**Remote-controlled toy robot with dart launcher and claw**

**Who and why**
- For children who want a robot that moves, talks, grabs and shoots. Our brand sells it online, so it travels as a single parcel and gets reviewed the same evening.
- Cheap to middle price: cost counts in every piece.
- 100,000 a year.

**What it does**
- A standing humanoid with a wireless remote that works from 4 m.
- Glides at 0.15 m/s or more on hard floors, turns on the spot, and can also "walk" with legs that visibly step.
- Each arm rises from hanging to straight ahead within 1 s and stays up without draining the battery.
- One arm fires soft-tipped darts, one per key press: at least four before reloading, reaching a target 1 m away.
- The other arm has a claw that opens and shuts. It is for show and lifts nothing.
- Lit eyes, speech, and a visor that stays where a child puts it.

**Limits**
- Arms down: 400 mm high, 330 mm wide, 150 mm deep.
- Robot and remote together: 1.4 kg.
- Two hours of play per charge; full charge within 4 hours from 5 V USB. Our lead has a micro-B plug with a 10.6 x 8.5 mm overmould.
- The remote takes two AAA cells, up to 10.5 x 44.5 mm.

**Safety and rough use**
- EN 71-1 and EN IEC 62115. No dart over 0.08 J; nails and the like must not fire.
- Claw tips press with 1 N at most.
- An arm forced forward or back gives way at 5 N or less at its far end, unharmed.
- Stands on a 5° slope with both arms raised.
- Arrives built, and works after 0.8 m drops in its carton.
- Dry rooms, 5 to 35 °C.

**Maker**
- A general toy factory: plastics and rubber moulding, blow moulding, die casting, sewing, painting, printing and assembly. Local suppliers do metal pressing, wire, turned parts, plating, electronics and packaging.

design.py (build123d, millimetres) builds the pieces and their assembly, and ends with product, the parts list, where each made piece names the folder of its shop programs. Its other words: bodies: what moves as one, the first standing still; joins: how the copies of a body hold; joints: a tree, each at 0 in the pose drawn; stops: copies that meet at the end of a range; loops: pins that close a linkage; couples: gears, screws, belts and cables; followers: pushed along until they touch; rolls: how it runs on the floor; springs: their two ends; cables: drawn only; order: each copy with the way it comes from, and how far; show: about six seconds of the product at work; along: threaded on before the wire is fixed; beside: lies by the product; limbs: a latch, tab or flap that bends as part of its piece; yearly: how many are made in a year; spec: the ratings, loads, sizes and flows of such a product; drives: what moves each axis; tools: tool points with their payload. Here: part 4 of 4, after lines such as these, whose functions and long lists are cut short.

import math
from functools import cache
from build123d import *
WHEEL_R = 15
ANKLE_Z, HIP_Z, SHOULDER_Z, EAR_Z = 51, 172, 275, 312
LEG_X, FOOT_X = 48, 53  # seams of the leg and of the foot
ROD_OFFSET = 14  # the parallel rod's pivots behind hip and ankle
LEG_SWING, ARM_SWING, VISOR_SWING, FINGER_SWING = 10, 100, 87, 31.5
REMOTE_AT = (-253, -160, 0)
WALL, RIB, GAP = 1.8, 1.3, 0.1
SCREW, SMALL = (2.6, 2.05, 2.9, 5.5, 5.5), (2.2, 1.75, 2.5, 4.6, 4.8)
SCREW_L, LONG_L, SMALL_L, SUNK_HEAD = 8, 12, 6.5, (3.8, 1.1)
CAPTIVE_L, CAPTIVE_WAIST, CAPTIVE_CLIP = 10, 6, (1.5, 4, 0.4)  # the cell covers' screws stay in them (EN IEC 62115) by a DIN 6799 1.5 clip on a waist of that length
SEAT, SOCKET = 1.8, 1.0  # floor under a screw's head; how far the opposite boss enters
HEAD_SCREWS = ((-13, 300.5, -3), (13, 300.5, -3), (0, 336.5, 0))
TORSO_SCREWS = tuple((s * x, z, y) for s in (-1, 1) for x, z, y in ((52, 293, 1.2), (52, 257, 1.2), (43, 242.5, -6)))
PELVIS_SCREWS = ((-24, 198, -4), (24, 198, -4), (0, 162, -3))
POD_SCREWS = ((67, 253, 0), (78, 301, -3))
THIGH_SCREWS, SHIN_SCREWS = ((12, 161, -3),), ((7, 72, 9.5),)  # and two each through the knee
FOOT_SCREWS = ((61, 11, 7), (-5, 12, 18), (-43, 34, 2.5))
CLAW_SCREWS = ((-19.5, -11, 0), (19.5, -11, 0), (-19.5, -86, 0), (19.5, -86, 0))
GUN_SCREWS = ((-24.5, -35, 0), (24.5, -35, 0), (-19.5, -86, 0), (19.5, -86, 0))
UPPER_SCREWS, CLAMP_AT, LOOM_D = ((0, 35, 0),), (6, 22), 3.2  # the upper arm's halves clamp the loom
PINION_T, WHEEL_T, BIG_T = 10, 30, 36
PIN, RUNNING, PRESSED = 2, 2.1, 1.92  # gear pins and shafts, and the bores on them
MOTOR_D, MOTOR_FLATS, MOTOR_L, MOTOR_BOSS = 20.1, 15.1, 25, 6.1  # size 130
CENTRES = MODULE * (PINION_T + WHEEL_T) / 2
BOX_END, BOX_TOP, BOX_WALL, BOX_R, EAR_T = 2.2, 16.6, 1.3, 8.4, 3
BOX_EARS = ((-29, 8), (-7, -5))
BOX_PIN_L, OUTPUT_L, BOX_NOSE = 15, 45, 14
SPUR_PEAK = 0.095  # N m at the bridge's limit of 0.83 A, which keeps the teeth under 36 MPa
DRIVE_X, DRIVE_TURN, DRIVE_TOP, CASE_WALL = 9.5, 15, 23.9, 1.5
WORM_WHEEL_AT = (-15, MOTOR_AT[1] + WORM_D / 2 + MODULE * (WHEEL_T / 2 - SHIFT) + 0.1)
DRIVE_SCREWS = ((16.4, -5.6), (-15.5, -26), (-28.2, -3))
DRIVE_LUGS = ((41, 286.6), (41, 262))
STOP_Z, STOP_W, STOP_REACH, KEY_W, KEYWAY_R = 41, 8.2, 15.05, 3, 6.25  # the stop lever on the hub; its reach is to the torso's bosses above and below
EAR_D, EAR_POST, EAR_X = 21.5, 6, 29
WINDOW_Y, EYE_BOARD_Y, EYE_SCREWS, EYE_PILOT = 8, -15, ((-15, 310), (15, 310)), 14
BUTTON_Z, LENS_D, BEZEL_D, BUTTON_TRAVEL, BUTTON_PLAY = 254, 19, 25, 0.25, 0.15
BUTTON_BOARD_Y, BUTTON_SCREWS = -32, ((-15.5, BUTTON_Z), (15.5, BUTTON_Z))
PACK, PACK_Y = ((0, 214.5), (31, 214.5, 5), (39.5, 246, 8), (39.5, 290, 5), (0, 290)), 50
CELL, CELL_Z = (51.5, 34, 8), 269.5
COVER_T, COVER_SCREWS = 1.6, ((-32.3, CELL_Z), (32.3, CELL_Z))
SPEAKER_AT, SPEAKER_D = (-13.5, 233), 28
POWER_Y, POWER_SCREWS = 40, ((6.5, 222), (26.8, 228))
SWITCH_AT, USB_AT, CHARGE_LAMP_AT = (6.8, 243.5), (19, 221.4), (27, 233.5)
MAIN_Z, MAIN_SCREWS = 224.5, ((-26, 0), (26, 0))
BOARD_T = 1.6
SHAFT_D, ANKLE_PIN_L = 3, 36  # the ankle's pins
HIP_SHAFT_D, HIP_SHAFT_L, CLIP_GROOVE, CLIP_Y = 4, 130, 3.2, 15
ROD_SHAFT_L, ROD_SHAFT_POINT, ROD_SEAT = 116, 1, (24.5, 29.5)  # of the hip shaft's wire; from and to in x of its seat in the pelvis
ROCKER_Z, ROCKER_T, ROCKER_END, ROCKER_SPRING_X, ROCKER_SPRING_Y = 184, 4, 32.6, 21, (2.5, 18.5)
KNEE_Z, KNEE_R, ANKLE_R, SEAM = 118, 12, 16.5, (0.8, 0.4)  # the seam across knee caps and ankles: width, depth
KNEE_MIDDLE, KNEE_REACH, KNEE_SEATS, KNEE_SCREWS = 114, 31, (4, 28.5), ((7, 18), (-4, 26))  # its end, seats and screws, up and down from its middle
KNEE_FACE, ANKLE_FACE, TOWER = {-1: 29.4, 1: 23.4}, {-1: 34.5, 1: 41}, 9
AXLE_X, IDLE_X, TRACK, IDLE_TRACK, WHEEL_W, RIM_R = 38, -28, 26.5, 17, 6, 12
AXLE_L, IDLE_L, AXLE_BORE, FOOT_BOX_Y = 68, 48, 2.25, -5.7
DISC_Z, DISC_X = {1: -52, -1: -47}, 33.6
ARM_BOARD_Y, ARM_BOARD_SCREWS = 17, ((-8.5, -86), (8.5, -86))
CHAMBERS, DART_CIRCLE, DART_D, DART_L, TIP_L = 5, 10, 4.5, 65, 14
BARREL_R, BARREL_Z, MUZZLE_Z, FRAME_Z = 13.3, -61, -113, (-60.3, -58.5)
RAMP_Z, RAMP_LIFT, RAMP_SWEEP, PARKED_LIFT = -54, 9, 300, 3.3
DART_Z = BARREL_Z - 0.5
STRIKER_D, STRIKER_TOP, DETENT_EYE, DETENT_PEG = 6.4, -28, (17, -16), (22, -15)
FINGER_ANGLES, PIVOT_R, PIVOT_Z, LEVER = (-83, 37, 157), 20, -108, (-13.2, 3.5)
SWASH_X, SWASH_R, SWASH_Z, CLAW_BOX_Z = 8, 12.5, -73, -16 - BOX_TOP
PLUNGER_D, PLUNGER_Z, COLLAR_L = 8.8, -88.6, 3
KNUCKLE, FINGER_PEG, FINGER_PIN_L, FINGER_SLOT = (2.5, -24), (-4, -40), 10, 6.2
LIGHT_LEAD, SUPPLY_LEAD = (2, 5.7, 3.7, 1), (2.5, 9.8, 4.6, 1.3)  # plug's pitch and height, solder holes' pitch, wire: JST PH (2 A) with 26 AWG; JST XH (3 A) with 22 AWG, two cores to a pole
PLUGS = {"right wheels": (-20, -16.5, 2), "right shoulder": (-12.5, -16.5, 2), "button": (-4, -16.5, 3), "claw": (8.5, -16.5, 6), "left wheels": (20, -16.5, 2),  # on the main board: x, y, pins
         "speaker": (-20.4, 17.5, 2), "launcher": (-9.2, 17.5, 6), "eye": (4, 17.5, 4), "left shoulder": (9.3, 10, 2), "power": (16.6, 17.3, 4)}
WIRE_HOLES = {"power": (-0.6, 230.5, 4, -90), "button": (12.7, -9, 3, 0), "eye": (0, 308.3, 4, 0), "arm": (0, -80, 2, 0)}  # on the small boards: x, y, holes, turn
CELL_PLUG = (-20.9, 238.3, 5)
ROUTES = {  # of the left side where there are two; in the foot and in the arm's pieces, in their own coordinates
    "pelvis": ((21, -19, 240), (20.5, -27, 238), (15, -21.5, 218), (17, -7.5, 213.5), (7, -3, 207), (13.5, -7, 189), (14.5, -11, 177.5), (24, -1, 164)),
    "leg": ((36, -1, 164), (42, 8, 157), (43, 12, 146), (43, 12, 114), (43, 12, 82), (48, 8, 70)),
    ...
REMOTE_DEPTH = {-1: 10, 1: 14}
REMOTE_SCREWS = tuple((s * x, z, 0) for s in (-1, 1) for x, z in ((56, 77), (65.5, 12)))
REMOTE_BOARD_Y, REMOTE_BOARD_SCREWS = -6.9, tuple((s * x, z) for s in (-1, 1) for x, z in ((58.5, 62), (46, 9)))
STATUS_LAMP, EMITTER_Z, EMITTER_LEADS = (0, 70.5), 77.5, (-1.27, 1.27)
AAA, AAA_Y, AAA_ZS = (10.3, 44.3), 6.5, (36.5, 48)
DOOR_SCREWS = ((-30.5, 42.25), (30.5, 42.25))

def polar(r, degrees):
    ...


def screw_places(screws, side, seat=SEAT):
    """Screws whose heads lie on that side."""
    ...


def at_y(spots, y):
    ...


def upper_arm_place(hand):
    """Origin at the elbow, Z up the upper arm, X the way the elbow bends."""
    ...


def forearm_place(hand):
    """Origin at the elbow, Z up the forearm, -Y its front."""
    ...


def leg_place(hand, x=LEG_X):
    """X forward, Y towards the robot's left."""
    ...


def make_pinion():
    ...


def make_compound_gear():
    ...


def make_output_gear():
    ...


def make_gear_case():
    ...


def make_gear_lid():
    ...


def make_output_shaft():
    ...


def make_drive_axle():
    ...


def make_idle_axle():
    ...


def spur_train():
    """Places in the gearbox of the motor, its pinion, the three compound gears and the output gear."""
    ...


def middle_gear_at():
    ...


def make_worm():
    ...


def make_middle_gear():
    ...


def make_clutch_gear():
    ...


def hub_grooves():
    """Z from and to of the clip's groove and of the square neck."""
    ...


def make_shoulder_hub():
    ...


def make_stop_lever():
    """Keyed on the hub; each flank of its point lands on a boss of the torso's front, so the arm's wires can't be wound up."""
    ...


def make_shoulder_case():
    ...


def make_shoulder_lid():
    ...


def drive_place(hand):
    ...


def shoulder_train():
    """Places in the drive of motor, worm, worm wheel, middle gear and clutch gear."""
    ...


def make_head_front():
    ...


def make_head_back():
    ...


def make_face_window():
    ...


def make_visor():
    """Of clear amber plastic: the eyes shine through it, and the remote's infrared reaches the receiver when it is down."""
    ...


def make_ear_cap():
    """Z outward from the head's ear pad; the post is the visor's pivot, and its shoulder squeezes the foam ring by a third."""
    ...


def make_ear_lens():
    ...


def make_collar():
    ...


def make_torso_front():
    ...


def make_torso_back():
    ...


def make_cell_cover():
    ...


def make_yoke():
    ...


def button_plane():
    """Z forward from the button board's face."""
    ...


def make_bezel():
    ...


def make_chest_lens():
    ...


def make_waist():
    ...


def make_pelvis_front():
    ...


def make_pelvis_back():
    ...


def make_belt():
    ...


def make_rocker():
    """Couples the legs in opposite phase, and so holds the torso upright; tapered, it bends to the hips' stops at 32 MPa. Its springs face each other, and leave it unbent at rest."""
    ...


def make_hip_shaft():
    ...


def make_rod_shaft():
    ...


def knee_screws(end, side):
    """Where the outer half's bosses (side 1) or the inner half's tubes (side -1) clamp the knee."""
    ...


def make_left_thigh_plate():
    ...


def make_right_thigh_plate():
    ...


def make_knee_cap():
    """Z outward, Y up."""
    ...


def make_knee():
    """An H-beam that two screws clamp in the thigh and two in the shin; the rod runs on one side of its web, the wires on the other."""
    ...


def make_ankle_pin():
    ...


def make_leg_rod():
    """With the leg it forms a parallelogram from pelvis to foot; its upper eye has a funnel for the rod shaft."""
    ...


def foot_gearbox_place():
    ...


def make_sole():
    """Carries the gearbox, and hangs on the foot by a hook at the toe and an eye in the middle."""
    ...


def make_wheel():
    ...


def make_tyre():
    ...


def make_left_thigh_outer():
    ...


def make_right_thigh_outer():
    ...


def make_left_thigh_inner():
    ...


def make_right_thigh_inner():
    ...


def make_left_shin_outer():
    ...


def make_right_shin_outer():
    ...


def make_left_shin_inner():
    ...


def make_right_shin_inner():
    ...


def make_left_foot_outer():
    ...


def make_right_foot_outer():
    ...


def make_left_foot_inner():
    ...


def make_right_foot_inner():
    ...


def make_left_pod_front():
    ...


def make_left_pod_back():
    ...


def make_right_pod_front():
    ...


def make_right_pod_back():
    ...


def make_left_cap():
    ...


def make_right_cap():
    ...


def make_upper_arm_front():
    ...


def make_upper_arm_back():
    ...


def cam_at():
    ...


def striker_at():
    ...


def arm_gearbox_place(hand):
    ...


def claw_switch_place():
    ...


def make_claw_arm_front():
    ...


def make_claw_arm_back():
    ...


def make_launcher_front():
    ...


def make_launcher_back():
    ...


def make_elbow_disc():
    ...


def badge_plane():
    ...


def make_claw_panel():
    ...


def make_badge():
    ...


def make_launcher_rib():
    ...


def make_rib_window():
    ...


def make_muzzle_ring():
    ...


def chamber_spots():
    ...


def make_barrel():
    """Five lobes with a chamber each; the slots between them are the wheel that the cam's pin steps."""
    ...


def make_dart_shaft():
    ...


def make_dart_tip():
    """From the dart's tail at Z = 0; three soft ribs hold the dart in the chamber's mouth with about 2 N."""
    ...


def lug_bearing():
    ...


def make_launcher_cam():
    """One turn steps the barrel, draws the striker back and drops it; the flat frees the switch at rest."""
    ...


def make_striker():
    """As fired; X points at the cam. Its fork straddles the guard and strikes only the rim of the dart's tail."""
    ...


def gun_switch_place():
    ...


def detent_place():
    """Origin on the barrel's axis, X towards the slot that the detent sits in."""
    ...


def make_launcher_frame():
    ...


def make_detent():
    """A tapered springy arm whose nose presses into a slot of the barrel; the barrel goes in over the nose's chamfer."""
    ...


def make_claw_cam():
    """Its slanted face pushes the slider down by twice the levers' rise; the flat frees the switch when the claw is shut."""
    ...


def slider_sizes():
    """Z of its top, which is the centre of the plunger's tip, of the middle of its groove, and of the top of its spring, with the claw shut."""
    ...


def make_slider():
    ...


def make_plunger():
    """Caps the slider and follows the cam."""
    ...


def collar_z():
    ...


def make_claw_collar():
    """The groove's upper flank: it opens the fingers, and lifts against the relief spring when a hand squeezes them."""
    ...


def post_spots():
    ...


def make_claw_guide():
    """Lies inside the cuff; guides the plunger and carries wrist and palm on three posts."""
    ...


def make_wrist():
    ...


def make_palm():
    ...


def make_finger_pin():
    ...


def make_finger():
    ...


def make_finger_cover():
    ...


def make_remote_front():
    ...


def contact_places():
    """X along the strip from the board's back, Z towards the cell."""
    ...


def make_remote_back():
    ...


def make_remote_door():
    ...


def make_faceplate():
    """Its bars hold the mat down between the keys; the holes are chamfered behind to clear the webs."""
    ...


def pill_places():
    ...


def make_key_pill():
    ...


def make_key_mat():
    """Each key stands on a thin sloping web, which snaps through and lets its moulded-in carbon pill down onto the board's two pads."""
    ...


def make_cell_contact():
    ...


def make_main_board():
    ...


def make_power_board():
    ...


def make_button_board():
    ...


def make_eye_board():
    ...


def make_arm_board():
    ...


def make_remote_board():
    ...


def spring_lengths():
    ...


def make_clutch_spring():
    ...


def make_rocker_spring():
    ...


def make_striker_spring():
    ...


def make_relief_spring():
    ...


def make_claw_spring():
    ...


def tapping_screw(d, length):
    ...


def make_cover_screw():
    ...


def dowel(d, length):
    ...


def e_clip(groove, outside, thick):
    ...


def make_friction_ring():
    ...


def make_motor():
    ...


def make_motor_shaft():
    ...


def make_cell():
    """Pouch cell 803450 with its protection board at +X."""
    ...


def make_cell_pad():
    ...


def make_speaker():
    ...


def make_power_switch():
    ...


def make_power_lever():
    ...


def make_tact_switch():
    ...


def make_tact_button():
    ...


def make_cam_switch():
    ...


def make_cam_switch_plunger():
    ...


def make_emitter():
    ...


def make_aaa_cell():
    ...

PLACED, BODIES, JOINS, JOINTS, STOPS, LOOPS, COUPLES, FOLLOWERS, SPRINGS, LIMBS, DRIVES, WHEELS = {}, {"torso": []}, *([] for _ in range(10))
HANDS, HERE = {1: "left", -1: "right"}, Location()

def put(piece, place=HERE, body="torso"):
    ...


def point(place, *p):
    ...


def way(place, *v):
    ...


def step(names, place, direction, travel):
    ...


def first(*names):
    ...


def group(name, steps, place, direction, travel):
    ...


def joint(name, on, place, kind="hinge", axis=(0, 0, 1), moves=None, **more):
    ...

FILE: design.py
def couple(follows, drive, ratio, *between):
    COUPLES.append({"follows": follows, "drive": drive, "ratio": ratio, "between": list(between)})


def screwed(piece, frame, places, body, travel=45):
    """One step for screws that all go in the same way."""
    return step([put(piece, frame * place, body) for place in places], frame * places[0], (0, 0, 1), travel)


def spring(piece, place, length, start, end):
    name = put(piece, place, start)
    SPRINGS.append({"copy": name, "from": [start, point(place, 0, 0, 0)], "to": [end, point(place, 0, 0, length)]})
    return name


def facing(side, y, x=0.0, z=0.0):
    """A place whose Z points along Y to that side, and whose Y is up."""
    return Plane((x, y, z), x_dir=(-side, 0, 0), z_dir=(0, side, 0)).location


X, Y, Z, LEFTWARD, FRONT, DOWN = (1, 0, 0), (0, 1, 0), (0, 0, 1), (-1, 0, 0), (0, -1, 0), (0, 0, -1)


def lay_cover(piece, frame, spots, y):
    """A cell cover goes on with its captive screws."""
    steps = [first(put(piece, frame))]
    for place in screw_places(at_y(spots, y), 1, 0):
        screw, clip = put("Cover screw", frame * place), put("Cover clip", seat := frame * place * Pos(0, 0, -COVER_T - CAPTIVE_CLIP[2] - 0.05))
        JOINS.append([clip, screw, "snap"])
        steps += [step(screw, seat, Z, 12), step(clip, seat, LEFTWARD, 5)]
    return group(piece.lower(), steps, frame, Y, 12)


def lay_gearbox(name, box, body, shaft, lower):
    """The spur gearbox whose output is the joint of that name. Gives the motor's two copies and the steps that close the half on the side lower."""
    at = [box * place for place in spur_train()]
    motor, rotor, pinion = put("Motor", at[0], body), put("Motor shaft", at[0], f"{name} motor"), put("Pinion", at[1], f"{name} motor")
    gears = [put("Compound gear", at[k + 1], f"{name} gear {k}") for k in (1, 2, 3)] + [put("Output gear", at[5], name)]
    pin = put("Gear pin", box * Pos(-CENTRES, 0, (BOX_TOP - BOX_PIN_L) / 2), body)
    halves = {1: put("Gear case", box, body), -1: put("Gear lid", box, body)}
    JOINS.extend([[pinion, rotor, "press"], [gears[3], shaft, "press"]])
    joint(name, body, box)
    chain = [f"{name} motor", *(f"{name} gear {k}" for k in (1, 2, 3)), name]
    for k in (3, 2, 1, 0):
        joint(chain[k], body, at[k + 1])
        couple(chain[k], chain[k + 1], -WHEEL_T / PINION_T, [pinion, *gears][k], gears[k])
    train = [first(shaft), step(gears[3], box, Z, 30), step(gears[1], box, DOWN, 60), step(gears[2], box, LEFTWARD, 12), step(gears[0], box, DOWN, 12), step(pin, box, Z, 20),
             *group(f"{name} motor", [first(motor, rotor), step(pinion, box, Z, 10)], box, DOWN, 12)]
    return [motor, rotor], [step(halves[lower], box, (0, -lower, 0), 40), *group(f"{name} train", train, box, (0, -lower, 0), 40), step(halves[-lower], box, (0, -lower, 0), 40),
                            screwed("Long screw", box, screw_places(at_y(BOX_EARS, 0), -lower, EAR_T), body, 20)]


def lay_leg(hand):
    side, leg, foot = HANDS[hand], leg_place(hand), leg_place(hand, FOOT_X)
    title, out, inward = side.capitalize(), (0, hand, 0), (0, -hand, 0)
    legs, feet, rods, drive, idle = (f"{side} {part}" for part in ("leg", "foot", "rod", "wheels", "idle wheels"))
    screws = lambda spots: screw_places([(x, z, hand * y) for x, z, y in spots], -hand)
    shell = {(part, half): put(f"{title} {part} {half}", foot if part == "foot" else leg, feet if part == "foot" else legs) for part in ("thigh", "shin", "foot") for half in ("outer", "inner")}
    joint(f"{side} hip", "torso", leg * Pos(0, 0, HIP_Z), axis=FRONT, moves=legs, range=[-LEG_SWING, LEG_SWING])
    joint(f"{side} ankle", legs, leg * Pos(0, 0, ANKLE_Z), axis=FRONT, moves=feet, range=[-LEG_SWING, LEG_SWING])
    joint(rods, "torso", leg * Pos(-ROD_OFFSET, 0, HIP_Z), axis=FRONT, range=[-LEG_SWING, LEG_SWING])
    LOOPS.append({"between": [rods, feet], "at": point(foot, -ROD_OFFSET, 0, ANKLE_Z), "axis": way(foot, *FRONT)})
    STOPS.extend({"joint": f"{side} hip", "at": end, "between": [shell["thigh", "inner"], "Rod shaft-1"]} for end in (-LEG_SWING, LEG_SWING))

    def wheel_steps(axle, x, track, body):
        steps = []
        for s in (-1, 1):
            place = foot * facing(s, s * track, x, WHEEL_R)
            wheel, tyre = put("Wheel", place, body), put("Tyre", place, body)
            JOINS.extend([[wheel, axle, "press"], [tyre, wheel, "press"]])
            steps += group(wheel, [first(wheel), step(tyre, place, Z, 8)], place, Z, 20)
        WHEELS.append([body, tyre])
        return steps

    sole = put("Sole", foot, feet)
    axle, idler = put("Drive axle", foot * facing(-1, -AXLE_L / 2, AXLE_X, WHEEL_R), drive), put("Idle axle", foot * facing(-1, -IDLE_L / 2, IDLE_X, WHEEL_R), idle)
    motor, gearbox = lay_gearbox(drive, foot * foot_gearbox_place(), feet, axle, -1)
    DRIVES.append({"joint": drive, "by": motor, "rated": 0.037, "peak": SPUR_PEAK, "speed": 800})
    joint(idle, feet, foot * facing(-1, 0, IDLE_X, WHEEL_R))
    chassis = [first(sole), *gearbox, *wheel_steps(axle, AXLE_X, TRACK, drive)]
    idling = [first(idler), *wheel_steps(idler, IDLE_X, IDLE_TRACK, idle)]
    ankle, pin, link = put("Ankle pin", foot * facing(1, ANKLE_PIN_L / 2, 0, ANKLE_Z), feet), put("Rod pin", foot * facing(1, -7, -ROD_OFFSET, ANKLE_Z), feet), put("Leg rod", foot, rods)
    JOINS.extend([[ankle, shell["foot", "outer"], "press"], [ankle, shell["foot", "inner"], "press"]])
    shoe = [first(shell["foot", "outer"]), *group(f"{side} chassis", [*chassis, *group(idle, idling, foot, Z, 30)], foot, inward, 80), step([ankle, pin], foot, inward, 40), step(link, foot, inward, 20),
            step(shell["foot", "inner"], foot, inward, 70), screwed("Screw", foot, screws(FOOT_SCREWS), feet, 70)]
    knee, plate = put("Knee", leg if hand > 0 else leg * Pos(0, 0, 2 * KNEE_MIDDLE) * Rot(180, 0, 0), legs), put(f"{title} thigh plate", leg, legs)
    caps = {s: put("Knee cap", leg * facing(hand * s, hand * s * (KNEE_FACE[s] + 0.02), 0, KNEE_Z), legs) for s in (-1, 1)}
    clip = put("Hip clip", leg * facing(hand, hand * (CLIP_Y + 0.02), 0, HIP_Z) * Rot(0, 0, 90 + 90 * hand), "torso")
    JOINS.extend([[plate, shell["thigh", "outer"], "glue"], [caps[1], shell["thigh", "outer"], "glue"], [caps[-1], shell["thigh", "inner"], "glue"], [clip, "Hip shaft-1", "snap"]])
    steps = [first(shell["shin", "outer"]), *group(feet, shoe, leg, inward, 90), step(knee, leg, inward, 50), step(shell["thigh", "outer"], leg, out, 40), step([shell["thigh", "inner"], shell["shin", "inner"]], leg, inward, 60),
             screwed("Long screw", leg, screws(knee_screws(1, -1) + knee_screws(-1, -1)), legs), screwed("Screw", leg, screws(THIGH_SCREWS + SHIN_SCREWS), legs), step(caps[1], leg, out, 6), step(caps[-1], leg, inward, 6)]
    return [*group(legs, steps, leg, out, 90), step(clip, leg, LEFTWARD, 30), step(plate, leg, out, 15)]


def lay_pelvis():
    """It stays open until the legs are on and their leads lie in its notches and through the waist's neck."""
    back, front, belt, waist, board = put("Pelvis back"), put("Pelvis front"), put("Belt"), put("Waist"), put("Main board", Pos(0, 0, MAIN_Z))
    hip, shaft = (put(piece, Pos(x, y, HIP_Z) * Rot(0, 90, 0)) for piece, x, y in (("Hip shaft", 0, 0), ("Rod shaft", ROD_SHAFT_L / 2, ROD_OFFSET)))
    rocker = put("Rocker", Pos(0, 0, ROCKER_Z), "rocker")
    springs = [spring("Rocker spring", facing(-side, side * ROCKER_SPRING_Y[1], ROCKER_SPRING_X, ROCKER_Z), spring_lengths()["rocker"], "torso", "rocker") for side in (1, -1)]
    joint("rocker", "torso", Pos(0, 0, ROCKER_Z))
    JOINS.extend([[shaft, back, "press"], [belt, front, "glue"]])
    lever = (ROCKER_Z - HIP_Z) / ROCKER_END
    couple("rocker", "left hip", lever, rocker, "Left thigh inner-1")  # levers in slots, given by their mean ratio
    couple("right hip", "rocker", -1 / lever, "Right thigh inner-1", rocker)
    loaded = [first(waist), step(board, HERE, Z, 30), screwed("Small screw", HERE, [Pos(*spot, MAIN_Z + BOARD_T) for spot in MAIN_SCREWS], "torso", 30)]
    return [first(back), step(shaft, HERE, X, 100), step(springs[0], HERE, FRONT, 25), step([rocker, hip], HERE, FRONT, 30), *lay_leg(1), *lay_leg(-1), step(springs[1], HERE, FRONT, 25),
            *group("waist", loaded, HERE, FRONT, 70), step(front, HERE, FRONT, 40), screwed("Screw", HERE, screw_places(PELVIS_SCREWS, 1), "torso"), step(belt, HERE, FRONT, 40)]


def lay_shoulder(hand):
    side, drive = HANDS[hand], drive_place(hand)
    at, arm, name = [drive * place for place in shoulder_train()], f"{side} arm", f"{side} shoulder"
    case, lid, motor = put("Shoulder case", drive), put("Shoulder lid", drive), put("Motor", at[0])
    rotor, worm = put("Motor shaft", at[0], f"{name} motor"), put("Worm", at[1], f"{name} motor")
    wheel, middle = put("Compound gear", at[2], f"{name} worm wheel"), put("Middle gear", at[3], f"{name} gear")
    pins = [put("Shoulder pin", drive * Pos(*spot, 1.95)) for spot in (WORM_WHEEL_AT, middle_gear_at())]
    hub, gear, clip = put("Shoulder hub", drive * Rot(0, 0, -DRIVE_TURN), arm), put("Clutch gear", at[4], arm), put("Clutch clip", drive * Pos(0, 0, hub_grooves()[0][1] - 1), arm)
    coils = spring("Clutch spring", drive * Pos(0, 0, hub_grooves()[0][1]), spring_lengths()["clutch"], arm, arm)
    lever, forward = put("Stop lever", drive * Rot(0, 0, -DRIVE_TURN) * Pos(0, 0, STOP_Z) * Rot(0, 90 - 90 * hand, 0), arm), (0, 0, -hand)
    STOPS.extend({"joint": name, "at": end, "between": [lever, "Torso front-1"]} for end in (0, ARM_SWING))
    joint(name, "torso", drive, axis=forward, moves=arm, range=[0, ARM_SWING])
    joint(f"{name} gear", "torso", at[3], axis=forward)
    joint(f"{name} worm wheel", "torso", at[2], axis=forward)
    joint(f"{name} motor", "torso", at[0])
    couple(f"{name} gear", name, -BIG_T / PINION_T, middle, gear)
    couple(f"{name} worm wheel", f"{name} gear", -BIG_T / PINION_T, wheel, middle)
    couple(f"{name} motor", f"{name} worm wheel", -hand * WHEEL_T, worm, wheel)
    JOINS.extend([[worm, rotor, "press"], [clip, hub, "snap"]])
    DRIVES.append({"joint": name, "by": [motor, rotor], "rated": 0.2, "peak": 0.27, "speed": 135})  # the clutch sets the peak; the motor gives 0.31 N m at the bridge's limit
    steps = [first(case), step(pins, drive, Z, 30), step(wheel, drive, Z, 30), *group(f"{name} motor", [first(motor, rotor), step(worm, at[0], Z, 12)], drive, Z, 30),
             *group(f"{name} clutch", [first(hub), step(gear, drive, DOWN, 30), step(coils, drive, DOWN, 25), step(clip, drive, LEFTWARD, 20), step(middle, drive, LEFTWARD, 12)], drive, Z, 35), step(lid, drive, Z, 45),
             screwed("Small screw", drive, [Pos(*spot, DRIVE_TOP + CASE_WALL) for spot in DRIVE_SCREWS], "torso", 10), step(lever, drive, Z, 25)]
    return [*group(name, steps, HERE, FRONT, 70), screwed("Screw", HERE, screw_places([(hand * x, z, 0) for x, z in DRIVE_LUGS], -1, 1.05), "torso", 12)]


def lay_head():
    back, front, window, board = put("Head back"), put("Head front"), put("Face window"), put("Eye board", facing(-1, EYE_BOARD_Y + BOARD_T))
    visor, ears = put("Visor", HERE, "visor"), []
    for hand in HANDS:
        ear = Plane((hand * EAR_X, 0, EAR_Z), x_dir=(0, 1, 0), z_dir=(hand, 0, 0)).location
        ring, cap, lens = put("Friction ring", ear * Pos(0, 0, 2.28)), put("Ear cap", ear), put("Ear lens", ear)
        JOINS.extend([[cap, front, "glue"], [lens, cap, "glue"]])
        ears += group(cap, [first(cap), step(ring, ear, DOWN, 10), step(lens, ear, Z, 6)], ear, Z, 10)
    JOINS.append([window, front, "glue"])
    joint("visor", "torso", Pos(0, 0, EAR_Z), axis=X, range=[0, VISOR_SWING], holds_by=["Friction ring-1", visor])
    STOPS.extend([{"joint": "visor", "at": 0, "between": [visor, back]}, {"joint": "visor", "at": VISOR_SWING, "between": [visor, front]}])
    return [first(back), step(board, HERE, FRONT, 10), screwed("Small screw", HERE, screw_places(at_y(EYE_SCREWS, EYE_BOARD_Y), -1, 0), "torso", 10),
            *group("face", [first(front), step(window, HERE, Y, 35)], HERE, FRONT, 40), screwed("Screw", HERE, screw_places(HEAD_SCREWS, 1), "torso"), step(visor, HERE, Z, 50), *ears]


def lay_torso():
    """Head and arms go on the open back, and all leads are plugged into the open waist, before back and chest close round it."""
    back, front, yoke, collar = (put(piece) for piece in ("Torso back", "Torso front", "Yoke", "Collar"))
    speaker, power = put("Speaker", facing(1, PACK_Y - WALL - 1, *SPEAKER_AT)), put("Power board", facing(1, POWER_Y - BOARD_T))
    switch, lever = (put(piece, facing(1, POWER_Y, *SWITCH_AT), body) for piece, body in (("Power switch", "torso"), ("Power lever", "power switch")))
    floor = PACK_Y - COVER_T - CELL[2] - 1
    pad, cell = put("Cell pad", facing(1, floor, 0, CELL_Z)), put("Cell", facing(1, floor + 1, 0, CELL_Z) * Rot(0, 0, 180))
    button = button_plane().location
    bezel, lens, board = put("Bezel", button), put("Chest lens", button, "chest button"), put("Button board", button * Pos(0, 0, -BOARD_T))
    tact, plunger = put("Tact switch", button), put("Tact button", button, "tact button")
    JOINS.extend([[speaker, back, "glue"], [switch, power, "solder"], [tact, board, "solder"], [yoke, front, "glue"], [bezel, front, "glue"], [collar, back, "glue"], [pad, back, "glue"]])
    joint("power switch", "torso", facing(1, POWER_Y, *SWITCH_AT), "slide", X, range=[0, 4])
    joint("chest button", "torso", button, "slide", DOWN, range=[0, BUTTON_PLAY + BUTTON_TRAVEL])
    joint("tact button", "torso", button, "slide", DOWN, range=[0, BUTTON_TRAVEL])
    FOLLOWERS.append({"joint": "tact button", "between": [plunger, lens], "toward": -1})
    STOPS.extend([{"joint": "chest button", "at": 0, "between": [lens, bezel]}, {"joint": "chest button", "at": BUTTON_PLAY + BUTTON_TRAVEL, "between": [lens, plunger]}])
    loaded = [first(back), step(speaker, HERE, FRONT, 60), *group("power", [first(power), step([switch, lever], HERE, Y, 10)], HERE, FRONT, 60),
              screwed("Small screw", HERE, screw_places(at_y(POWER_SCREWS, POWER_Y), -1, BOARD_T), "torso"), *lay_shoulder(1), *lay_shoulder(-1)]
    chest = [first(front), step(yoke, HERE, FRONT, 35), step(bezel, HERE, FRONT, 12), step(lens, HERE, Y, 50), *group("button", [first(board), step([tact, plunger], HERE, FRONT, 8)], HERE, Y, 40),
             screwed("Small screw", HERE, screw_places(at_y(BUTTON_SCREWS, BUTTON_BOARD_Y), 1, BOARD_T), "torso")]
    upper = [*group("head", lay_head(), HERE, FRONT, 70), *lay_arm(1), *lay_arm(-1)]
    return [*group("back", [*loaded, *upper], HERE, Y, 90), *group("chest", chest, HERE, FRONT, 60), screwed("Screw", HERE, screw_places(TORSO_SCREWS, 1), "torso"), step(collar, HERE, Y, 60),
            step(pad, HERE, Y, 15), step(cell, HERE, Y, 15), *lay_cover("Cell cover", HERE, COVER_SCREWS, PACK_Y)]


def cam_switch(name, place, body, cam, holder):
    case, plunger = put("Cam switch", place, body), put("Cam switch plunger", place, f"{name} switch")
    joint(f"{name} switch", body, place * Pos(-1.5, 5.9, 2.9), "slide", FRONT, range=[0, 0.9])
    FOLLOWERS.append({"joint": f"{name} switch", "between": [plunger, cam], "toward": -1})
    JOINS.append([case, holder, "glue"])
    return step([case, plunger], place, Z, 40)


def lay_claw(fore, arm, back):
    box = fore * arm_gearbox_place(1)
    shaft, cam = put("Output shaft", box * Pos(0, 0, BOX_TOP), "claw"), put("Claw cam", fore * Pos(SWASH_X, 0, 0), "claw")
    motor, gearbox = lay_gearbox("claw", box, arm, shaft, 1)
    gearbox[1]["steps"].append(step(cam, box, DOWN, 25))
    DRIVES.append({"joint": "claw", "by": motor, "rated": 0.037, "peak": SPUR_PEAK, "speed": 360})
    guide, wrist, palm, slider = put("Claw guide", fore, arm), put("Wrist", fore, arm), put("Palm", fore, arm), put("Slider", fore, "slider")
    coils = spring("Claw spring", fore * Pos(0, 0, slider_sizes()[2]) * Rot(180, 0, 0), spring_lengths()["claw"], "slider", arm)
    plunger, collar = put("Plunger", fore, "slider"), put("Claw collar", fore * Pos(0, 0, collar_z()), "slider")  # the collar moves as one with the slider until the fingers are squeezed
    relief = spring("Relief spring", fore * Pos(0, 0, collar_z() + COLLAR_L), spring_lengths()["relief"], "slider", "slider")
    JOINS.append([cam, shaft, "press"])
    joint("slider", arm, fore * Pos(0, 0, PIVOT_Z), "slide", DOWN, range=[0, 2 * LEVER[1]])
    FOLLOWERS.append({"joint": "slider", "between": [plunger, cam], "toward": -1})
    fingers = []
    for k, angle in enumerate(FINGER_ANGLES, 1):
        place, body = fore * Rot(0, 0, angle) * Pos(PIVOT_R, 0, PIVOT_Z), f"finger {k}"
        finger, cover, pin = put("Finger", place, body), put("Finger cover", place, body), put("Finger pin", place * facing(1, FINGER_PIN_L / 2), body)
        joint(body, arm, place, axis=FRONT, range=[0, FINGER_SWING])
        FOLLOWERS.append({"joint": body, "between": [finger, slider], "toward": 1})  # its lever lies on the slider's flange, and the collar drives it open
        STOPS.append({"joint": body, "at": FINGER_SWING, "between": [finger, palm]})
        JOINS.append([pin, finger, "press"])
        fingers += [*group(body, [first(finger), step(cover, place, FRONT, 10), screwed("Small screw", place, screw_places([(*KNUCKLE, 0)], -1), body, 14)], place, X, 30), step(pin, place, Y, 12)]
    hand = [first(guide), step(wrist, fore, DOWN, 16), *(step(copy, fore, DOWN, 45) for copy in (plunger, relief, collar)), step(slider, fore, DOWN, 50), step(coils, fore, DOWN, 50), step(palm, fore, DOWN, 20),
            screwed("Small screw", fore, [Pos(*spot, PIVOT_Z - SEAT) * Rot(180, 0, 0) for spot in post_spots()], arm, 12), *fingers]
    return [cam_switch("claw", fore * claw_switch_place(), arm, cam, back), *gearbox, *group("hand", hand, fore, FRONT, 70)]


def lay_launcher(fore, arm):
    box = fore * arm_gearbox_place(-1)
    shaft, cam = put("Output shaft", box * Pos(0, 0, BOX_TOP), "launcher"), put("Launcher cam", fore * Pos(*cam_at(), 0), "launcher")
    motor, gearbox = lay_gearbox("launcher", box, arm, shaft, 1)
    gearbox[1]["steps"].append(step(cam, box, DOWN, 25))
    DRIVES.append({"joint": "launcher", "by": motor, "rated": 0.05, "peak": SPUR_PEAK, "speed": 360})
    line = fore * Pos(*striker_at(), 0) * Rot(0, 0, lug_bearing() + 180)
    frame, ring, barrel, striker = put("Launcher frame", fore, arm), put("Muzzle ring", fore, arm), put("Barrel", fore, "barrel"), put("Striker", line * Pos(0, 0, PARKED_LIFT), "striker")
    coils = spring("Striker spring", line * Pos(0, 0, STRIKER_TOP) * Rot(180, 0, 0), spring_lengths()["striker"], arm, "striker")
    detent = put("Detent", fore * detent_place(), arm)
    JOINS.append([cam, shaft, "press"])
    joint("striker", arm, line, "slide", Z, range=[-PARKED_LIFT, RAMP_LIFT - PARKED_LIFT])
    joint("barrel", arm, fore, axis=DOWN)
    FOLLOWERS.extend([{"joint": "striker", "between": [striker, cam], "toward": -1}, {"joint": "barrel", "between": [barrel, cam], "pushed": True}, {"joint": "detent", "between": ["detent", barrel], "toward": -1}])
    root = DETENT_EYE[1] + 3.2
    LIMBS.append({"name": "detent", "of": detent, "box": [[BARREL_R - 2, root, -1], [DETENT_EYE[0] + 1, 3, 3]], "at": point(fore * detent_place(), DETENT_EYE[0] - 0.3, root, 1), "axis": way(fore, *DOWN), "range": [0, 9]})
    darts = []
    for k, spot in enumerate(chamber_spots(), 1):
        place, body = fore * Pos(*spot, DART_Z), f"dart {k}"
        stem, tip = put("Dart shaft", place, body), put("Dart tip", place, body)
        JOINS.append([tip, stem, "glue"])
        joint(body, "barrel", place, "slide", DOWN, range=[0, DART_L], comes_out=True, holds_by=[tip, barrel])  # the striker's blow throws it on for about 1.3 m
        darts += group(body, [first(stem), step(tip, fore, DOWN, 10)], fore, DOWN, 70)
    steps = [first(frame), cam_switch("launcher", fore * gun_switch_place(), arm, cam, frame), step(coils, fore, DOWN, 40), step(striker, fore, DOWN, 20), step(detent, fore, DOWN, 12),
             screwed("Small screw", fore, [detent_place() * Pos(*DETENT_EYE, 0) * Rot(180, 0, 0)], arm, 10), step(barrel, fore, DOWN, 12), step(ring, fore, DOWN, 30)]
    return [*gearbox, *group("gun", steps, fore, FRONT, 70)], darts


def lay_arm(hand):
    side, fore, upper = HANDS[hand], forearm_place(hand), upper_arm_place(hand)
    arm, title = f"{side} arm", side.capitalize()
    back, front = (put(f"{'Claw arm' if hand > 0 else 'Launcher'} {half}", fore, arm) for half in ("back", "front"))
    board = put("Arm board", fore * facing(-1, ARM_BOARD_Y), arm)
    halves = [put(f"Upper arm {half}", upper, arm) for half in ("front", "back")]
    steps = [first(back), step(board, fore, FRONT, 30), screwed("Small screw", fore, screw_places(at_y(ARM_BOARD_SCREWS, ARM_BOARD_Y), -1, BOARD_T), arm, 30)]
    inner, darts = (lay_claw(fore, arm, back), []) if hand > 0 else lay_launcher(fore, arm)
    steps += [*inner, *group(f"{side} upper arm", [first(halves[0]), step(halves[1], upper, Y, 20), screwed("Screw", upper, screw_places(UPPER_SCREWS, 1), arm, 25)], fore, FRONT, 60), step(front, fore, FRONT, 45),
              screwed("Screw", fore, screw_places(CLAW_SCREWS if hand > 0 else GUN_SCREWS, -hand), arm)]
    if hand > 0:
        trim, top = put("Claw panel", fore, arm), put("Badge", fore * badge_plane().location, arm)
    else:
        trim, top = put("Launcher rib", fore, arm), put("Rib window", fore, arm)
    JOINS.extend([[trim, front, "glue"], [top, trim, "glue"]])
    steps += [step(trim, fore, FRONT, 25), step(top, fore, FRONT, 10)]
    for s in (-1, 1):
        place = fore * Plane((s * DISC_X, 0, DISC_Z[hand]), x_dir=(0, 1, 0), z_dir=(s, 0, 0)).location
        JOINS.append([disc := put("Elbow disc", place, arm), back, "glue"])
        steps.append(step(disc, place, Z, 6))
    pod_back, pod_front, cap = (put(f"{title} {piece}", HERE, arm) for piece in ("pod back", "pod front", "cap"))
    JOINS.append([cap, pod_front, "glue"])
    return [step(pod_back, HERE, Y, 50), *group(f"{side} forearm", steps, HERE, FRONT, 90), step(pod_front, HERE, FRONT, 45),
            screwed("Screw", HERE, screw_places([(hand * x, z, y) for x, z, y in POD_SCREWS], 1), arm), step(cap, HERE, FRONT, 35), *darts]

def lay_remote():
    at = Pos(REMOTE_AT)
    front, back, plate, mat = (put(piece, at) for piece in ("Remote front", "Remote back", "Faceplate", "Key mat"))
    pills = [put("Key pill", at * place) for place in pill_places()]
    JOINS.extend([mat, pill, "overmould"] for pill in pills)
    board, emitter = put("Remote board", at * facing(1, REMOTE_BOARD_Y)), put("Emitter", at * Pos(0, 0, EMITTER_Z))
    contacts = [put("Cell contact", at * place) for place in contact_places()]
    cells = [put("AAA cell", at * Pos(-s * AAA[1] / 2, AAA_Y, z) * Rot(0, s * 90, 0)) for s, z in zip((1, -1), AAA_ZS)]
    JOINS.extend([part, board, "solder"] for part in (emitter, *contacts))
    steps = [first(front), step(plate, at, Y, 12), *group("key mat", [first(mat), step(pills, at, Y, 5)], at, Y, 12),
             *group("remote board", [first(board), step([emitter, *contacts], at, Y, 20)], at, Y, 12), step(back, at, Y, 30),
             screwed("Screw", at, screw_places(REMOTE_SCREWS, 1), "torso", 25), step(cells, at, Y, 20), *lay_cover("Remote door", at, DOOR_SCREWS, REMOTE_DEPTH[1])]
    return group("remote", steps, at, Z, 20)


ORDER = [*lay_pelvis(), *lay_torso(), *lay_remote()]


# ================================================================ wiring
CABLES, COLOURS = [], ("red", "black", "yellow", "green", "blue", "white")


def stations(route, body="torso", place=HERE, hand=1):
    return [(body, (place * Pos(hand * x, y, z)).position) for x, y, z in ROUTES[route]]


def terminals(place, spots, heading, body="torso"):
    """Where cores end, and the way that they run there."""
    return [(body, (place * Pos(*spot)).position, Vector(way(place, *heading))) for spot in spots]


def pin_row(x, y, pins, turn=0, *, pitch, z=0.0):
    return [(x + u, y + v, z) for u, v in (polar((k - (pins - 1) / 2) * pitch, turn) for k in range(pins))]


def lead(name):
    return SUPPLY_LEAD if name == "power" else LIGHT_LEAD


def plug(name):
    return terminals(PLACED["Main board"][0], pin_row(*PLUGS[name], pitch=lead(name)[0], z=BOARD_T + lead(name)[1]), Z)


def wire_holes(name, copy=0, body="torso"):
    return terminals(PLACED[f"{name.capitalize()} board"][copy], pin_row(*WIRE_HOLES[name], pitch=lead(name)[2]), Z, body)


def motor_tags(place, side, body):
    return terminals(place, [(x, side, -MOTOR_L - 2.5) for x in (-6.6, 6.6)], (0, -side, 0), body)


def loom(starts, trunk, *branches, d=LIGHT_LEAD[3], colours=COLOURS):
    """Cores side by side along a trunk, then along each branch (stations, terminals) to their ends."""
    ring, tails = d / 2 / math.sin(math.pi / len(starts)), [(route, end) for route, ends in branches for end in ends]
    for k, (start, (route, end)) in enumerate(zip(starts, tails)):
        line, normal, through = [start, *trunk, *route, end], (starts[0][1] - starts[-1][1]).normalized(), [start]
        for before, (body, spot), after in zip(line, line[1:-1], line[2:]):
            heading = ((spot - before[1]).normalized() + (after[1] - spot).normalized()).normalized()
            normal = (normal - heading * normal.dot(heading)).normalized()
            u, v = polar(ring, 360 * k / len(starts))
            through.append((body, spot + normal * u + heading.cross(normal) * v, heading))
        CABLES.append({"d": d, "finish": f"{colours[k]} plastic", "through": [[body, [round(c, 2) for c in spot], [round(c, 3) for c in heading]] for body, spot, heading in (*through, end)]})


def wire_side(hand):
    side, copy, tool = HANDS[hand], int(hand < 0), "claw" if hand > 0 else "launcher"
    arm, foot, fore, turn = f"{side} arm", leg_place(hand, FOOT_X), forearm_place(hand), Rot(0, 0, 90 - 90 * hand)
    loom(plug(f"{side} wheels"), stations("pelvis", hand=hand) + stations("leg", f"{side} leg", hand=hand),
         (stations("foot", f"{side} foot", foot), motor_tags(foot * foot_gearbox_place() * spur_train()[0], 1, f"{side} foot")))
    loom(plug(f"{side} shoulder"), [], (stations("shoulder motor", place=turn), motor_tags(drive_place(hand) * shoulder_train()[0], 1, "torso")))
    trunk = stations("chest", place=turn) + stations("pod", arm, hand=hand) + stations("upper arm", arm, upper_arm_place(hand)) + stations(tool, arm, fore)
    switch = terminals(PLACED["Cam switch"][copy], [(x, -4, 2.9 - 0.6 * hand) for x in (-5.08, 0)], (0, 0, hand), arm)
    ends = {"motor": motor_tags(fore * arm_gearbox_place(hand) * spur_train()[0], 1, arm), "lamp": wire_holes("arm", copy, arm), "cam": switch}
    loom(plug(tool), trunk, *((stations(f"{tool} {name}", arm, fore), pair) for name, pair in ends.items()))


def wire_torso():
    for name in ("eye", "button"):
        loom(plug(name), stations(name), ([], wire_holes(name)))
    loom(plug("speaker"), stations("speaker"), ([], terminals(PLACED["Speaker"][0], [(x, -8.9, -3.8) for x in (-1.6, 1.6)], Z)))
    pitch, _, _, d = SUPPLY_LEAD
    loom(plug("power"), stations("power"), ([], wire_holes("power")), d=d, colours=("red", "red", "black", "black"))
    leads = terminals(PLACED["Cell"][0], pin_row(CELL[0] / 2 - 1, 10, CELL_PLUG[2], 90, pitch=1.5, z=2.2), DOWN)
    socket = terminals(PLACED["Power board"][0] * Pos(0, 9.2, 0), pin_row(*CELL_PLUG, pitch=pitch, z=-3), FRONT)
    loom(leads, stations("cell"), ([], socket), d=d, colours=("red", "red", "yellow", "black", "black"))


wire_side(1)
wire_side(-1)
wire_torso()


def copies(piece, shape):
    return [place * shape for place in PLACED[piece]]


if __name__ == "__main__":
    assembly = Compound(children=[
        *copies("Pelvis back", make_pelvis_back()),  # Pelvis back
        *copies("Pelvis front", make_pelvis_front()),  # Pelvis front
        *copies("Belt", make_belt()),  # Belt
        *copies("Waist", make_waist()),  # Waist
        *copies("Main board", make_main_board()),  # Main board
        *copies("Hip shaft", make_hip_shaft()),  # Hip shaft
        *copies("Rod shaft", make_rod_shaft()),  # Rod shaft
        *copies("Rocker", make_rocker()),  # Rocker
        *copies("Rocker spring", make_rocker_spring()),  # Rocker spring
        *copies("Small screw", tapping_screw(SMALL[0], SMALL_L)),  # Small screw
        *copies("Screw", tapping_screw(SCREW[0], SCREW_L)),  # Screw
        *copies("Left thigh outer", make_left_thigh_outer()),  # Left thigh outer
        *copies("Left thigh inner", make_left_thigh_inner()),  # Left thigh inner
        *copies("Left shin outer", make_left_shin_outer()),  # Left shin outer
        *copies("Left shin inner", make_left_shin_inner()),  # Left shin inner
        *copies("Left foot outer", make_left_foot_outer()),  # Left foot outer
        *copies("Left foot inner", make_left_foot_inner()),  # Left foot inner
        *copies("Sole", make_sole()),  # Sole
        *copies("Drive axle", make_drive_axle()),  # Drive axle
        *copies("Idle axle", make_idle_axle()),  # Idle axle
        *copies("Motor", make_motor()),  # Motor
        *copies("Motor shaft", make_motor_shaft()),  # Motor shaft
        *copies("Pinion", make_pinion()),  # Pinion
        *copies("Compound gear", make_compound_gear()),  # Compound gear
        *copies("Output gear", make_output_gear()),  # Output gear
        *copies("Gear pin", dowel(PIN, BOX_PIN_L)),  # Gear pin
        *copies("Gear case", make_gear_case()),  # Gear case
        *copies("Gear lid", make_gear_lid()),  # Gear lid
        *copies("Long screw", tapping_screw(SCREW[0], LONG_L)),  # Long screw
        *copies("Wheel", make_wheel()),  # Wheel
        *copies("Tyre", make_tyre()),  # Tyre
        *copies("Ankle pin", make_ankle_pin()),  # Ankle pin
        *copies("Rod pin", dowel(SHAFT_D, 14)),  # Rod pin
        *copies("Leg rod", make_leg_rod()),  # Leg rod
        *copies("Knee", make_knee()),  # Knee
        *copies("Left thigh plate", make_left_thigh_plate()),  # Left thigh plate
        *copies("Knee cap", make_knee_cap()),  # Knee cap
        *copies("Hip clip", e_clip(CLIP_GROOVE, 7, 0.6)),  # Hip clip
        *copies("Right thigh outer", make_right_thigh_outer()),  # Right thigh outer
        *copies("Right thigh inner", make_right_thigh_inner()),  # Right thigh inner
        *copies("Right shin outer", make_right_shin_outer()),  # Right shin outer
        *copies("Right shin inner", make_right_shin_inner()),  # Right shin inner
        *copies("Right foot outer", make_right_foot_outer()),  # Right foot outer
        *copies("Right foot inner", make_right_foot_inner()),  # Right foot inner
        *copies("Right thigh plate", make_right_thigh_plate()),  # Right thigh plate
        *copies("Torso back", make_torso_back()),  # Torso back
        *copies("Torso front", make_torso_front()),  # Torso front
        *copies("Yoke", make_yoke()),  # Yoke
        *copies("Collar", make_collar()),  # Collar
        *copies("Cell cover", make_cell_cover()),  # Cell cover
        *copies("Speaker", make_speaker()),  # Speaker
        *copies("Power board", make_power_board()),  # Power board
        *copies("Power switch", make_power_switch()),  # Power switch
        *copies("Power lever", make_power_lever()),  # Power lever
        *copies("Cell pad", make_cell_pad()),  # Cell pad
        *copies("Cell", make_cell()),  # Cell
        *copies("Bezel", make_bezel()),  # Bezel
        *copies("Chest lens", make_chest_lens()),  # Chest lens
        *copies("Button board", make_button_board()),  # Button board
        *copies("Tact switch", make_tact_switch()),  # Tact switch
        *copies("Tact button", make_tact_button()),  # Tact button
        *copies("Shoulder case", make_shoulder_case()),  # Shoulder case
        *copies("Shoulder lid", make_shoulder_lid()),  # Shoulder lid
        *copies("Worm", make_worm()),  # Worm
        *copies("Middle gear", make_middle_gear()),  # Middle gear
        *copies("Shoulder pin", dowel(PIN, 22)),  # Shoulder pin
        *copies("Shoulder hub", make_shoulder_hub()),  # Shoulder hub
        *copies("Clutch gear", make_clutch_gear()),  # Clutch gear
        *copies("Clutch clip", e_clip(8, 16, 1)),  # Clutch clip
        *copies("Clutch spring", make_clutch_spring()),  # Clutch spring
        *copies("Stop lever", make_stop_lever()),  # Stop lever
        *copies("Head back", make_head_back()),  # Head back
        *copies("Head front", make_head_front()),  # Head front
        *copies("Face window", make_face_window()),  # Face window
        *copies("Eye board", make_eye_board()),  # Eye board
        *copies("Visor", make_visor()),  # Visor
        *copies("Friction ring", make_friction_ring()),  # Friction ring
        *copies("Ear cap", make_ear_cap()),  # Ear cap
        *copies("Ear lens", make_ear_lens()),  # Ear lens
        *copies("Cover screw", make_cover_screw()),  # Cover screw
        *copies("Cover clip", e_clip(*CAPTIVE_CLIP)),  # Cover clip
        *copies("Claw arm back", make_claw_arm_back()),  # Claw arm back
        *copies("Claw arm front", make_claw_arm_front()),  # Claw arm front
        *copies("Arm board", make_arm_board()),  # Arm board
        *copies("Upper arm front", make_upper_arm_front()),  # Upper arm front
        *copies("Upper arm back", make_upper_arm_back()),  # Upper arm back
        *copies("Output shaft", make_output_shaft()),  # Output shaft
        *copies("Claw cam", make_claw_cam()),  # Claw cam
        *copies("Claw guide", make_claw_guide()),  # Claw guide
        *copies("Wrist", make_wrist()),  # Wrist
        *copies("Palm", make_palm()),  # Palm
        *copies("Slider", make_slider()),  # Slider
        *copies("Claw spring", make_claw_spring()),  # Claw spring
        *copies("Plunger", make_plunger()),  # Plunger
        *copies("Claw collar", make_claw_collar()),  # Claw collar
        *copies("Relief spring", make_relief_spring()),  # Relief spring
        *copies("Finger", make_finger()),  # Finger
        *copies("Finger cover", make_finger_cover()),  # Finger cover
        *copies("Finger pin", make_finger_pin()),  # Finger pin
        *copies("Cam switch", make_cam_switch()),  # Cam switch
        *copies("Cam switch plunger", make_cam_switch_plunger()),  # Cam switch plunger
        *copies("Claw panel", make_claw_panel()),  # Claw panel
        *copies("Badge", make_badge()),  # Badge
        *copies("Elbow disc", make_elbow_disc()),  # Elbow disc
        *copies("Left pod back", make_left_pod_back()),  # Left pod back
        *copies("Left pod front", make_left_pod_front()),  # Left pod front
        *copies("Left cap", make_left_cap()),  # Left cap
        *copies("Launcher back", make_launcher_back()),  # Launcher back
        *copies("Launcher front", make_launcher_front()),  # Launcher front
        *copies("Launcher cam", make_launcher_cam()),  # Launcher cam
        *copies("Launcher frame", make_launcher_frame()),  # Launcher frame
        *copies("Muzzle ring", make_muzzle_ring()),  # Muzzle ring
        *copies("Barrel", make_barrel()),  # Barrel
        *copies("Striker", make_striker()),  # Striker
        *copies("Striker spring", make_striker_spring()),  # Striker spring
        *copies("Detent", make_detent()),  # Detent
        *copies("Dart shaft", make_dart_shaft()),  # Dart shaft
        *copies("Dart tip", make_dart_tip()),  # Dart tip
        *copies("Launcher rib", make_launcher_rib()),  # Launcher rib
        *copies("Rib window", make_rib_window()),  # Rib window
        *copies("Right pod back", make_right_pod_back()),  # Right pod back
        *copies("Right pod front", make_right_pod_front()),  # Right pod front
        *copies("Right cap", make_right_cap()),  # Right cap
        *copies("Remote front", make_remote_front()),  # Remote front
        *copies("Remote back", make_remote_back()),  # Remote back
        *copies("Faceplate", make_faceplate()),  # Faceplate
        *copies("Key mat", make_key_mat()),  # Key mat
        *copies("Key pill", make_key_pill()),  # Key pill
        *copies("Remote door", make_remote_door()),  # Remote door
        *copies("Remote board", make_remote_board()),  # Remote board
        *copies("Emitter", make_emitter()),  # Emitter
        *copies("Cell contact", make_cell_contact()),  # Cell contact
        *copies("AAA cell", make_aaa_cell()),  # AAA cell
    ])

WHITE, GREY, DARK, ORANGE = "#e4e7f0 plastic", "#6c6a86 plastic", "#3c3b4a plastic", "#e8501e plastic"
MADE = {
    ("ABS", WHITE): ["Head front", "Head back", "Torso front", "Torso back", "Cell cover", "Pelvis front", "Pelvis back", "Knee cap", "Claw arm front", "Claw arm back", "Launcher front", "Launcher back", "Elbow disc", "Claw panel",
                     *(f"{side} {part}" for side in ("Left", "Right") for part in ("pod front", "pod back", "thigh outer", "thigh inner", "shin outer", "shin inner", "foot outer", "foot inner"))],
    ("ABS", GREY): ["Waist", "Upper arm front", "Upper arm back", "Sole"],
    ("ABS", "#55546c plastic"): ["Finger", "Finger cover"],
    ("ABS", DARK): ["Knee", "Collar"],
    ("ABS", ORANGE): ["Yoke", "Belt", "Left thigh plate", "Right thigh plate", "Launcher rib", "Badge"],
    ("ABS", "#9a9cb8 paint"): ["Left cap", "Right cap"],
    ("ABS", "gold"): ["Ear cap"],
    ("PC", "#e8a81c clear plastic"): ["Visor"],
    ("ABS", "chrome"): ["Bezel"],
    ("ABS", "#9da0ae plastic"): ["Barrel"],
    ("ABS", "#e8e0c0 plastic"): ["Gear case", "Gear lid", "Shoulder case", "Shoulder lid", "Launcher frame"],
    ("ABS", "#dfe3d4 plastic"): ["Remote front", "Remote back", "Remote door"],
    ("ABS", "#737276 plastic"): ["Faceplate"],
    ("ABS", "#d8302a plastic"): ["Dart shaft"],
    ("PC", "#2c2a3e plastic"): ["Face window", "Rib window"],
    ("PC", "#a02428 plastic"): ["Chest lens", "Ear lens", "Wrist", "Palm"],
    ("PC", "#4a241c plastic"): ["Muzzle ring"],
    ("acetal (POM)", "white plastic"): ["Pinion", "Worm", "Output gear", "Middle gear", "Shoulder hub", "Rocker", "Leg rod", "Wheel", "Launcher cam", "Claw cam", "Claw guide", "Detent", "Stop lever", "Claw collar"],
    ("PA6", "#f0ead8 plastic"): ["Compound gear", "Clutch gear", "Striker", "Slider", "Plunger"],
    ("TPE", "black rubber"): ["Tyre"],
    ("TPE", "#e0281e rubber"): ["Dart tip"],
    ("silicone", "#4b4a4c rubber"): ["Key mat"],
    ("bolt steel 23MnB4", "nickel"): ["Hip shaft", "Rod shaft"],
    ("cold-heading steel C10C", "nickel"): ["Ankle pin", "Drive axle", "Idle axle", "Output shaft", "Finger pin"],
    ("spring steel", "steel"): ["Clutch spring", "Rocker spring", "Striker spring", "Claw spring", "Relief spring"],
    ("phosphor bronze", "nickel"): ["Cell contact"],
    ("FR4", "green"): ["Main board", "Power board", "Button board", "Eye board", "Arm board", "Remote board"],
}
PIECES = {name: {"folder": name.lower().replace(" ", "_"), "material": material, "finish": finish} for (material, finish), names in MADE.items() for name in names}
PIECES["Cell contact"]["flexible"] = PIECES["Detent"]["flexible"] = True
PIECES |= {name: {"bought": size} for name, size in {
    "Screw": "TAPPING 2.6x8", "Long screw": "TAPPING 2.6x12", "Small screw": "TAPPING 2.2x6.5", "Gear pin": "ISO2338 2x15", "Shoulder pin": "ISO2338 2x22",
    "Rod pin": "ISO2338 3x14", "Hip clip": "DIN6799 3.2", "Clutch clip": "DIN6799 8", "Cover clip": "DIN6799 1.5", "AAA cell": "CELL AAA"}.items()}
PIECES |= {name: {"bought": unit, "material": material, "finish": finish, "grams": grams} for unit, parts in {
    "small brushed DC motor 130 with knurled shaft and 100 nF suppression capacitor, 3.7 V, 13000 rpm": [("Motor", "steel", "zinc steel", 16.6), ("Motor shaft", "steel", "steel", 0.27)],
    "lithium polymer pouch cell 803450, 3.7 V, 1500 mAh, 5 C, with 8 A protection board, thermistor and leads": [("Cell", "foil pouch, lithium polymer", "silver foil", 28)],
    "self-adhesive foam pad 26 x 26 x 1.5": [("Cell pad", "foam", "black foam", 0.1)],
    "EPDM foam washer 6 x 12 x 2": [("Friction ring", "foam", "black foam", 0.02)],
    "captive countersunk tapping screw ST2.2 x 10 with waisted shank": [("Cover screw", "steel", "zinc steel", 0.21)],
    "conductive carbon-silicone pill 4 x 0.6 for key mats, under 100 ohm": [("Key pill", "silicone", "black rubber", 0.009)],
    "mylar toy speaker, 28 across, 8 ohm, 0.5 W": [("Speaker", "zinc steel", "zinc steel", 5.5)],
    "slide switch SPDT, 6 A, 12.7 x 6.9, 4 mm travel, lever 4": [("Power switch", "zinc steel", "zinc steel", 1.54), ("Power lever", "pom", "black plastic", 0.3)],
    "tactile switch 6 x 6 x 5, surface mount, 1.6 N": [("Tact switch", "pa6", "black plastic", 0.25), ("Tact button", "pom", "grey plastic", 0.034)],
    "snap-action limit switch with solder pins, 1 A": [("Cam switch", "pa6", "black plastic", 0.7), ("Cam switch plunger", "pom", "red plastic", 0.01)],
    "infrared LED 5 mm, 940 nm, 100 mA": [("Emitter", "epoxy", "clear", 0.3)],
}.items() for name, material, finish, grams in parts}
PIECES["Cover screw"]["threads"] = [{"male": True, "d": SMALL[0], "pitch": -0.8, "from": [0, 0, -CAPTIVE_WAIST], "to": [0, 0, -CAPTIVE_L]}]

product = {
    "name": "Remote-controlled toy robot with dart launcher and claw",
    "yearly": 100000,
    "pieces": PIECES,
    "bodies": BODIES,
    "joins": JOINS,
    "joints": JOINTS,
    "stops": STOPS,
    "loops": LOOPS,
    "couples": COUPLES,
    "followers": FOLLOWERS,
    "springs": SPRINGS,
    "limbs": LIMBS,
    "drives": DRIVES,
    "rolls": {"along": [0, -1, 0], "wheels": WHEELS},
    "tools": [{"on": "Palm-1", "at": point(forearm_place(1), 0, 0, PIVOT_Z - 60), "payload_kg": 0}, {"on": "Barrel-1", "at": point(forearm_place(-1), 0, 0, MUZZLE_Z), "payload_kg": 0}],
    # Rails: CELL, 3.7 V from the 1500 mAh cell with its own protection and thermistor, charged at 0.58 A from USB (5 V) on the power board;
    # VBAT, 3.7 V and 6 A, through the resettable fuse and the power switch, which stops everything, to the main board by the power lead. Cell lead and power lead have two cores and two contacts
    # to a pole. All motors at their limits and the lamps take 5.8 A, at which the 0.12 ohm of this path leave 3 V, over the 2.7 V that bridges, controller and receiver need.
    # Motors, each with 100 nF across its tags, on half a DRV8847 and on a twin lead from its own plug: 0.32 to 0.44 A at rated torque and 0.83 A at the bridge's limit, the shoulders 0.74 and 1.15 A.
    # Right wheels and right shoulder are on U2, left wheels and claw on U3, left shoulder and launcher on U4. The controller reads each shoulder's shunt and stops its motor after 0.1 s over 0.9 A,
    # which is also how it finds the arm's ends and homes it at switch-on. Each arm's six cores also reach its lamp board and its cam switch, a filtered input of the controller.
    # The eye lead carries VBAT, the lamps' signal and the infrared receiver's output; the button lead the standby switch and the chest lamps;
    # the speaker hangs on the voice chip. The remote runs on 3 V from two AAA cells, whose contacts stand in its board; its stop key ends any action.
    "cables": CABLES,  # a leg's plug passes the thigh's slot and the waist's neck; an arm's crimped cores pass the hub and get their housing in the open back
    "order": ORDER,
    "beside": ["Remote front-1", "Remote back-1"],
    "show": [{"move": {"roll": 60, "left hip": LEG_SWING, "visor": VISOR_SWING}, "seconds": 1}, {"move": {"roll": 120, "left hip": -LEG_SWING}, "seconds": 1},
             {"move": {"roll": 150, "left hip": 0, "left shoulder": 80, "right shoulder": 70}, "seconds": 1.2}, {"light": True, "seconds": 0.3},
             {"move": {"claw": 180, "visor": 0}, "seconds": 1}, {"move": {"claw": 360, "launcher": 185}, "seconds": 1}, {"move": {"launcher": 205, "dart 1": DART_L}, "seconds": 0.15},
             {"move": {"left shoulder": 0, "launcher": 360}, "seconds": 0.8}],
    "spec": {"size": [None, None, 350], "grams": 1120, "volts": 3.7, "run_hours": 2},
}
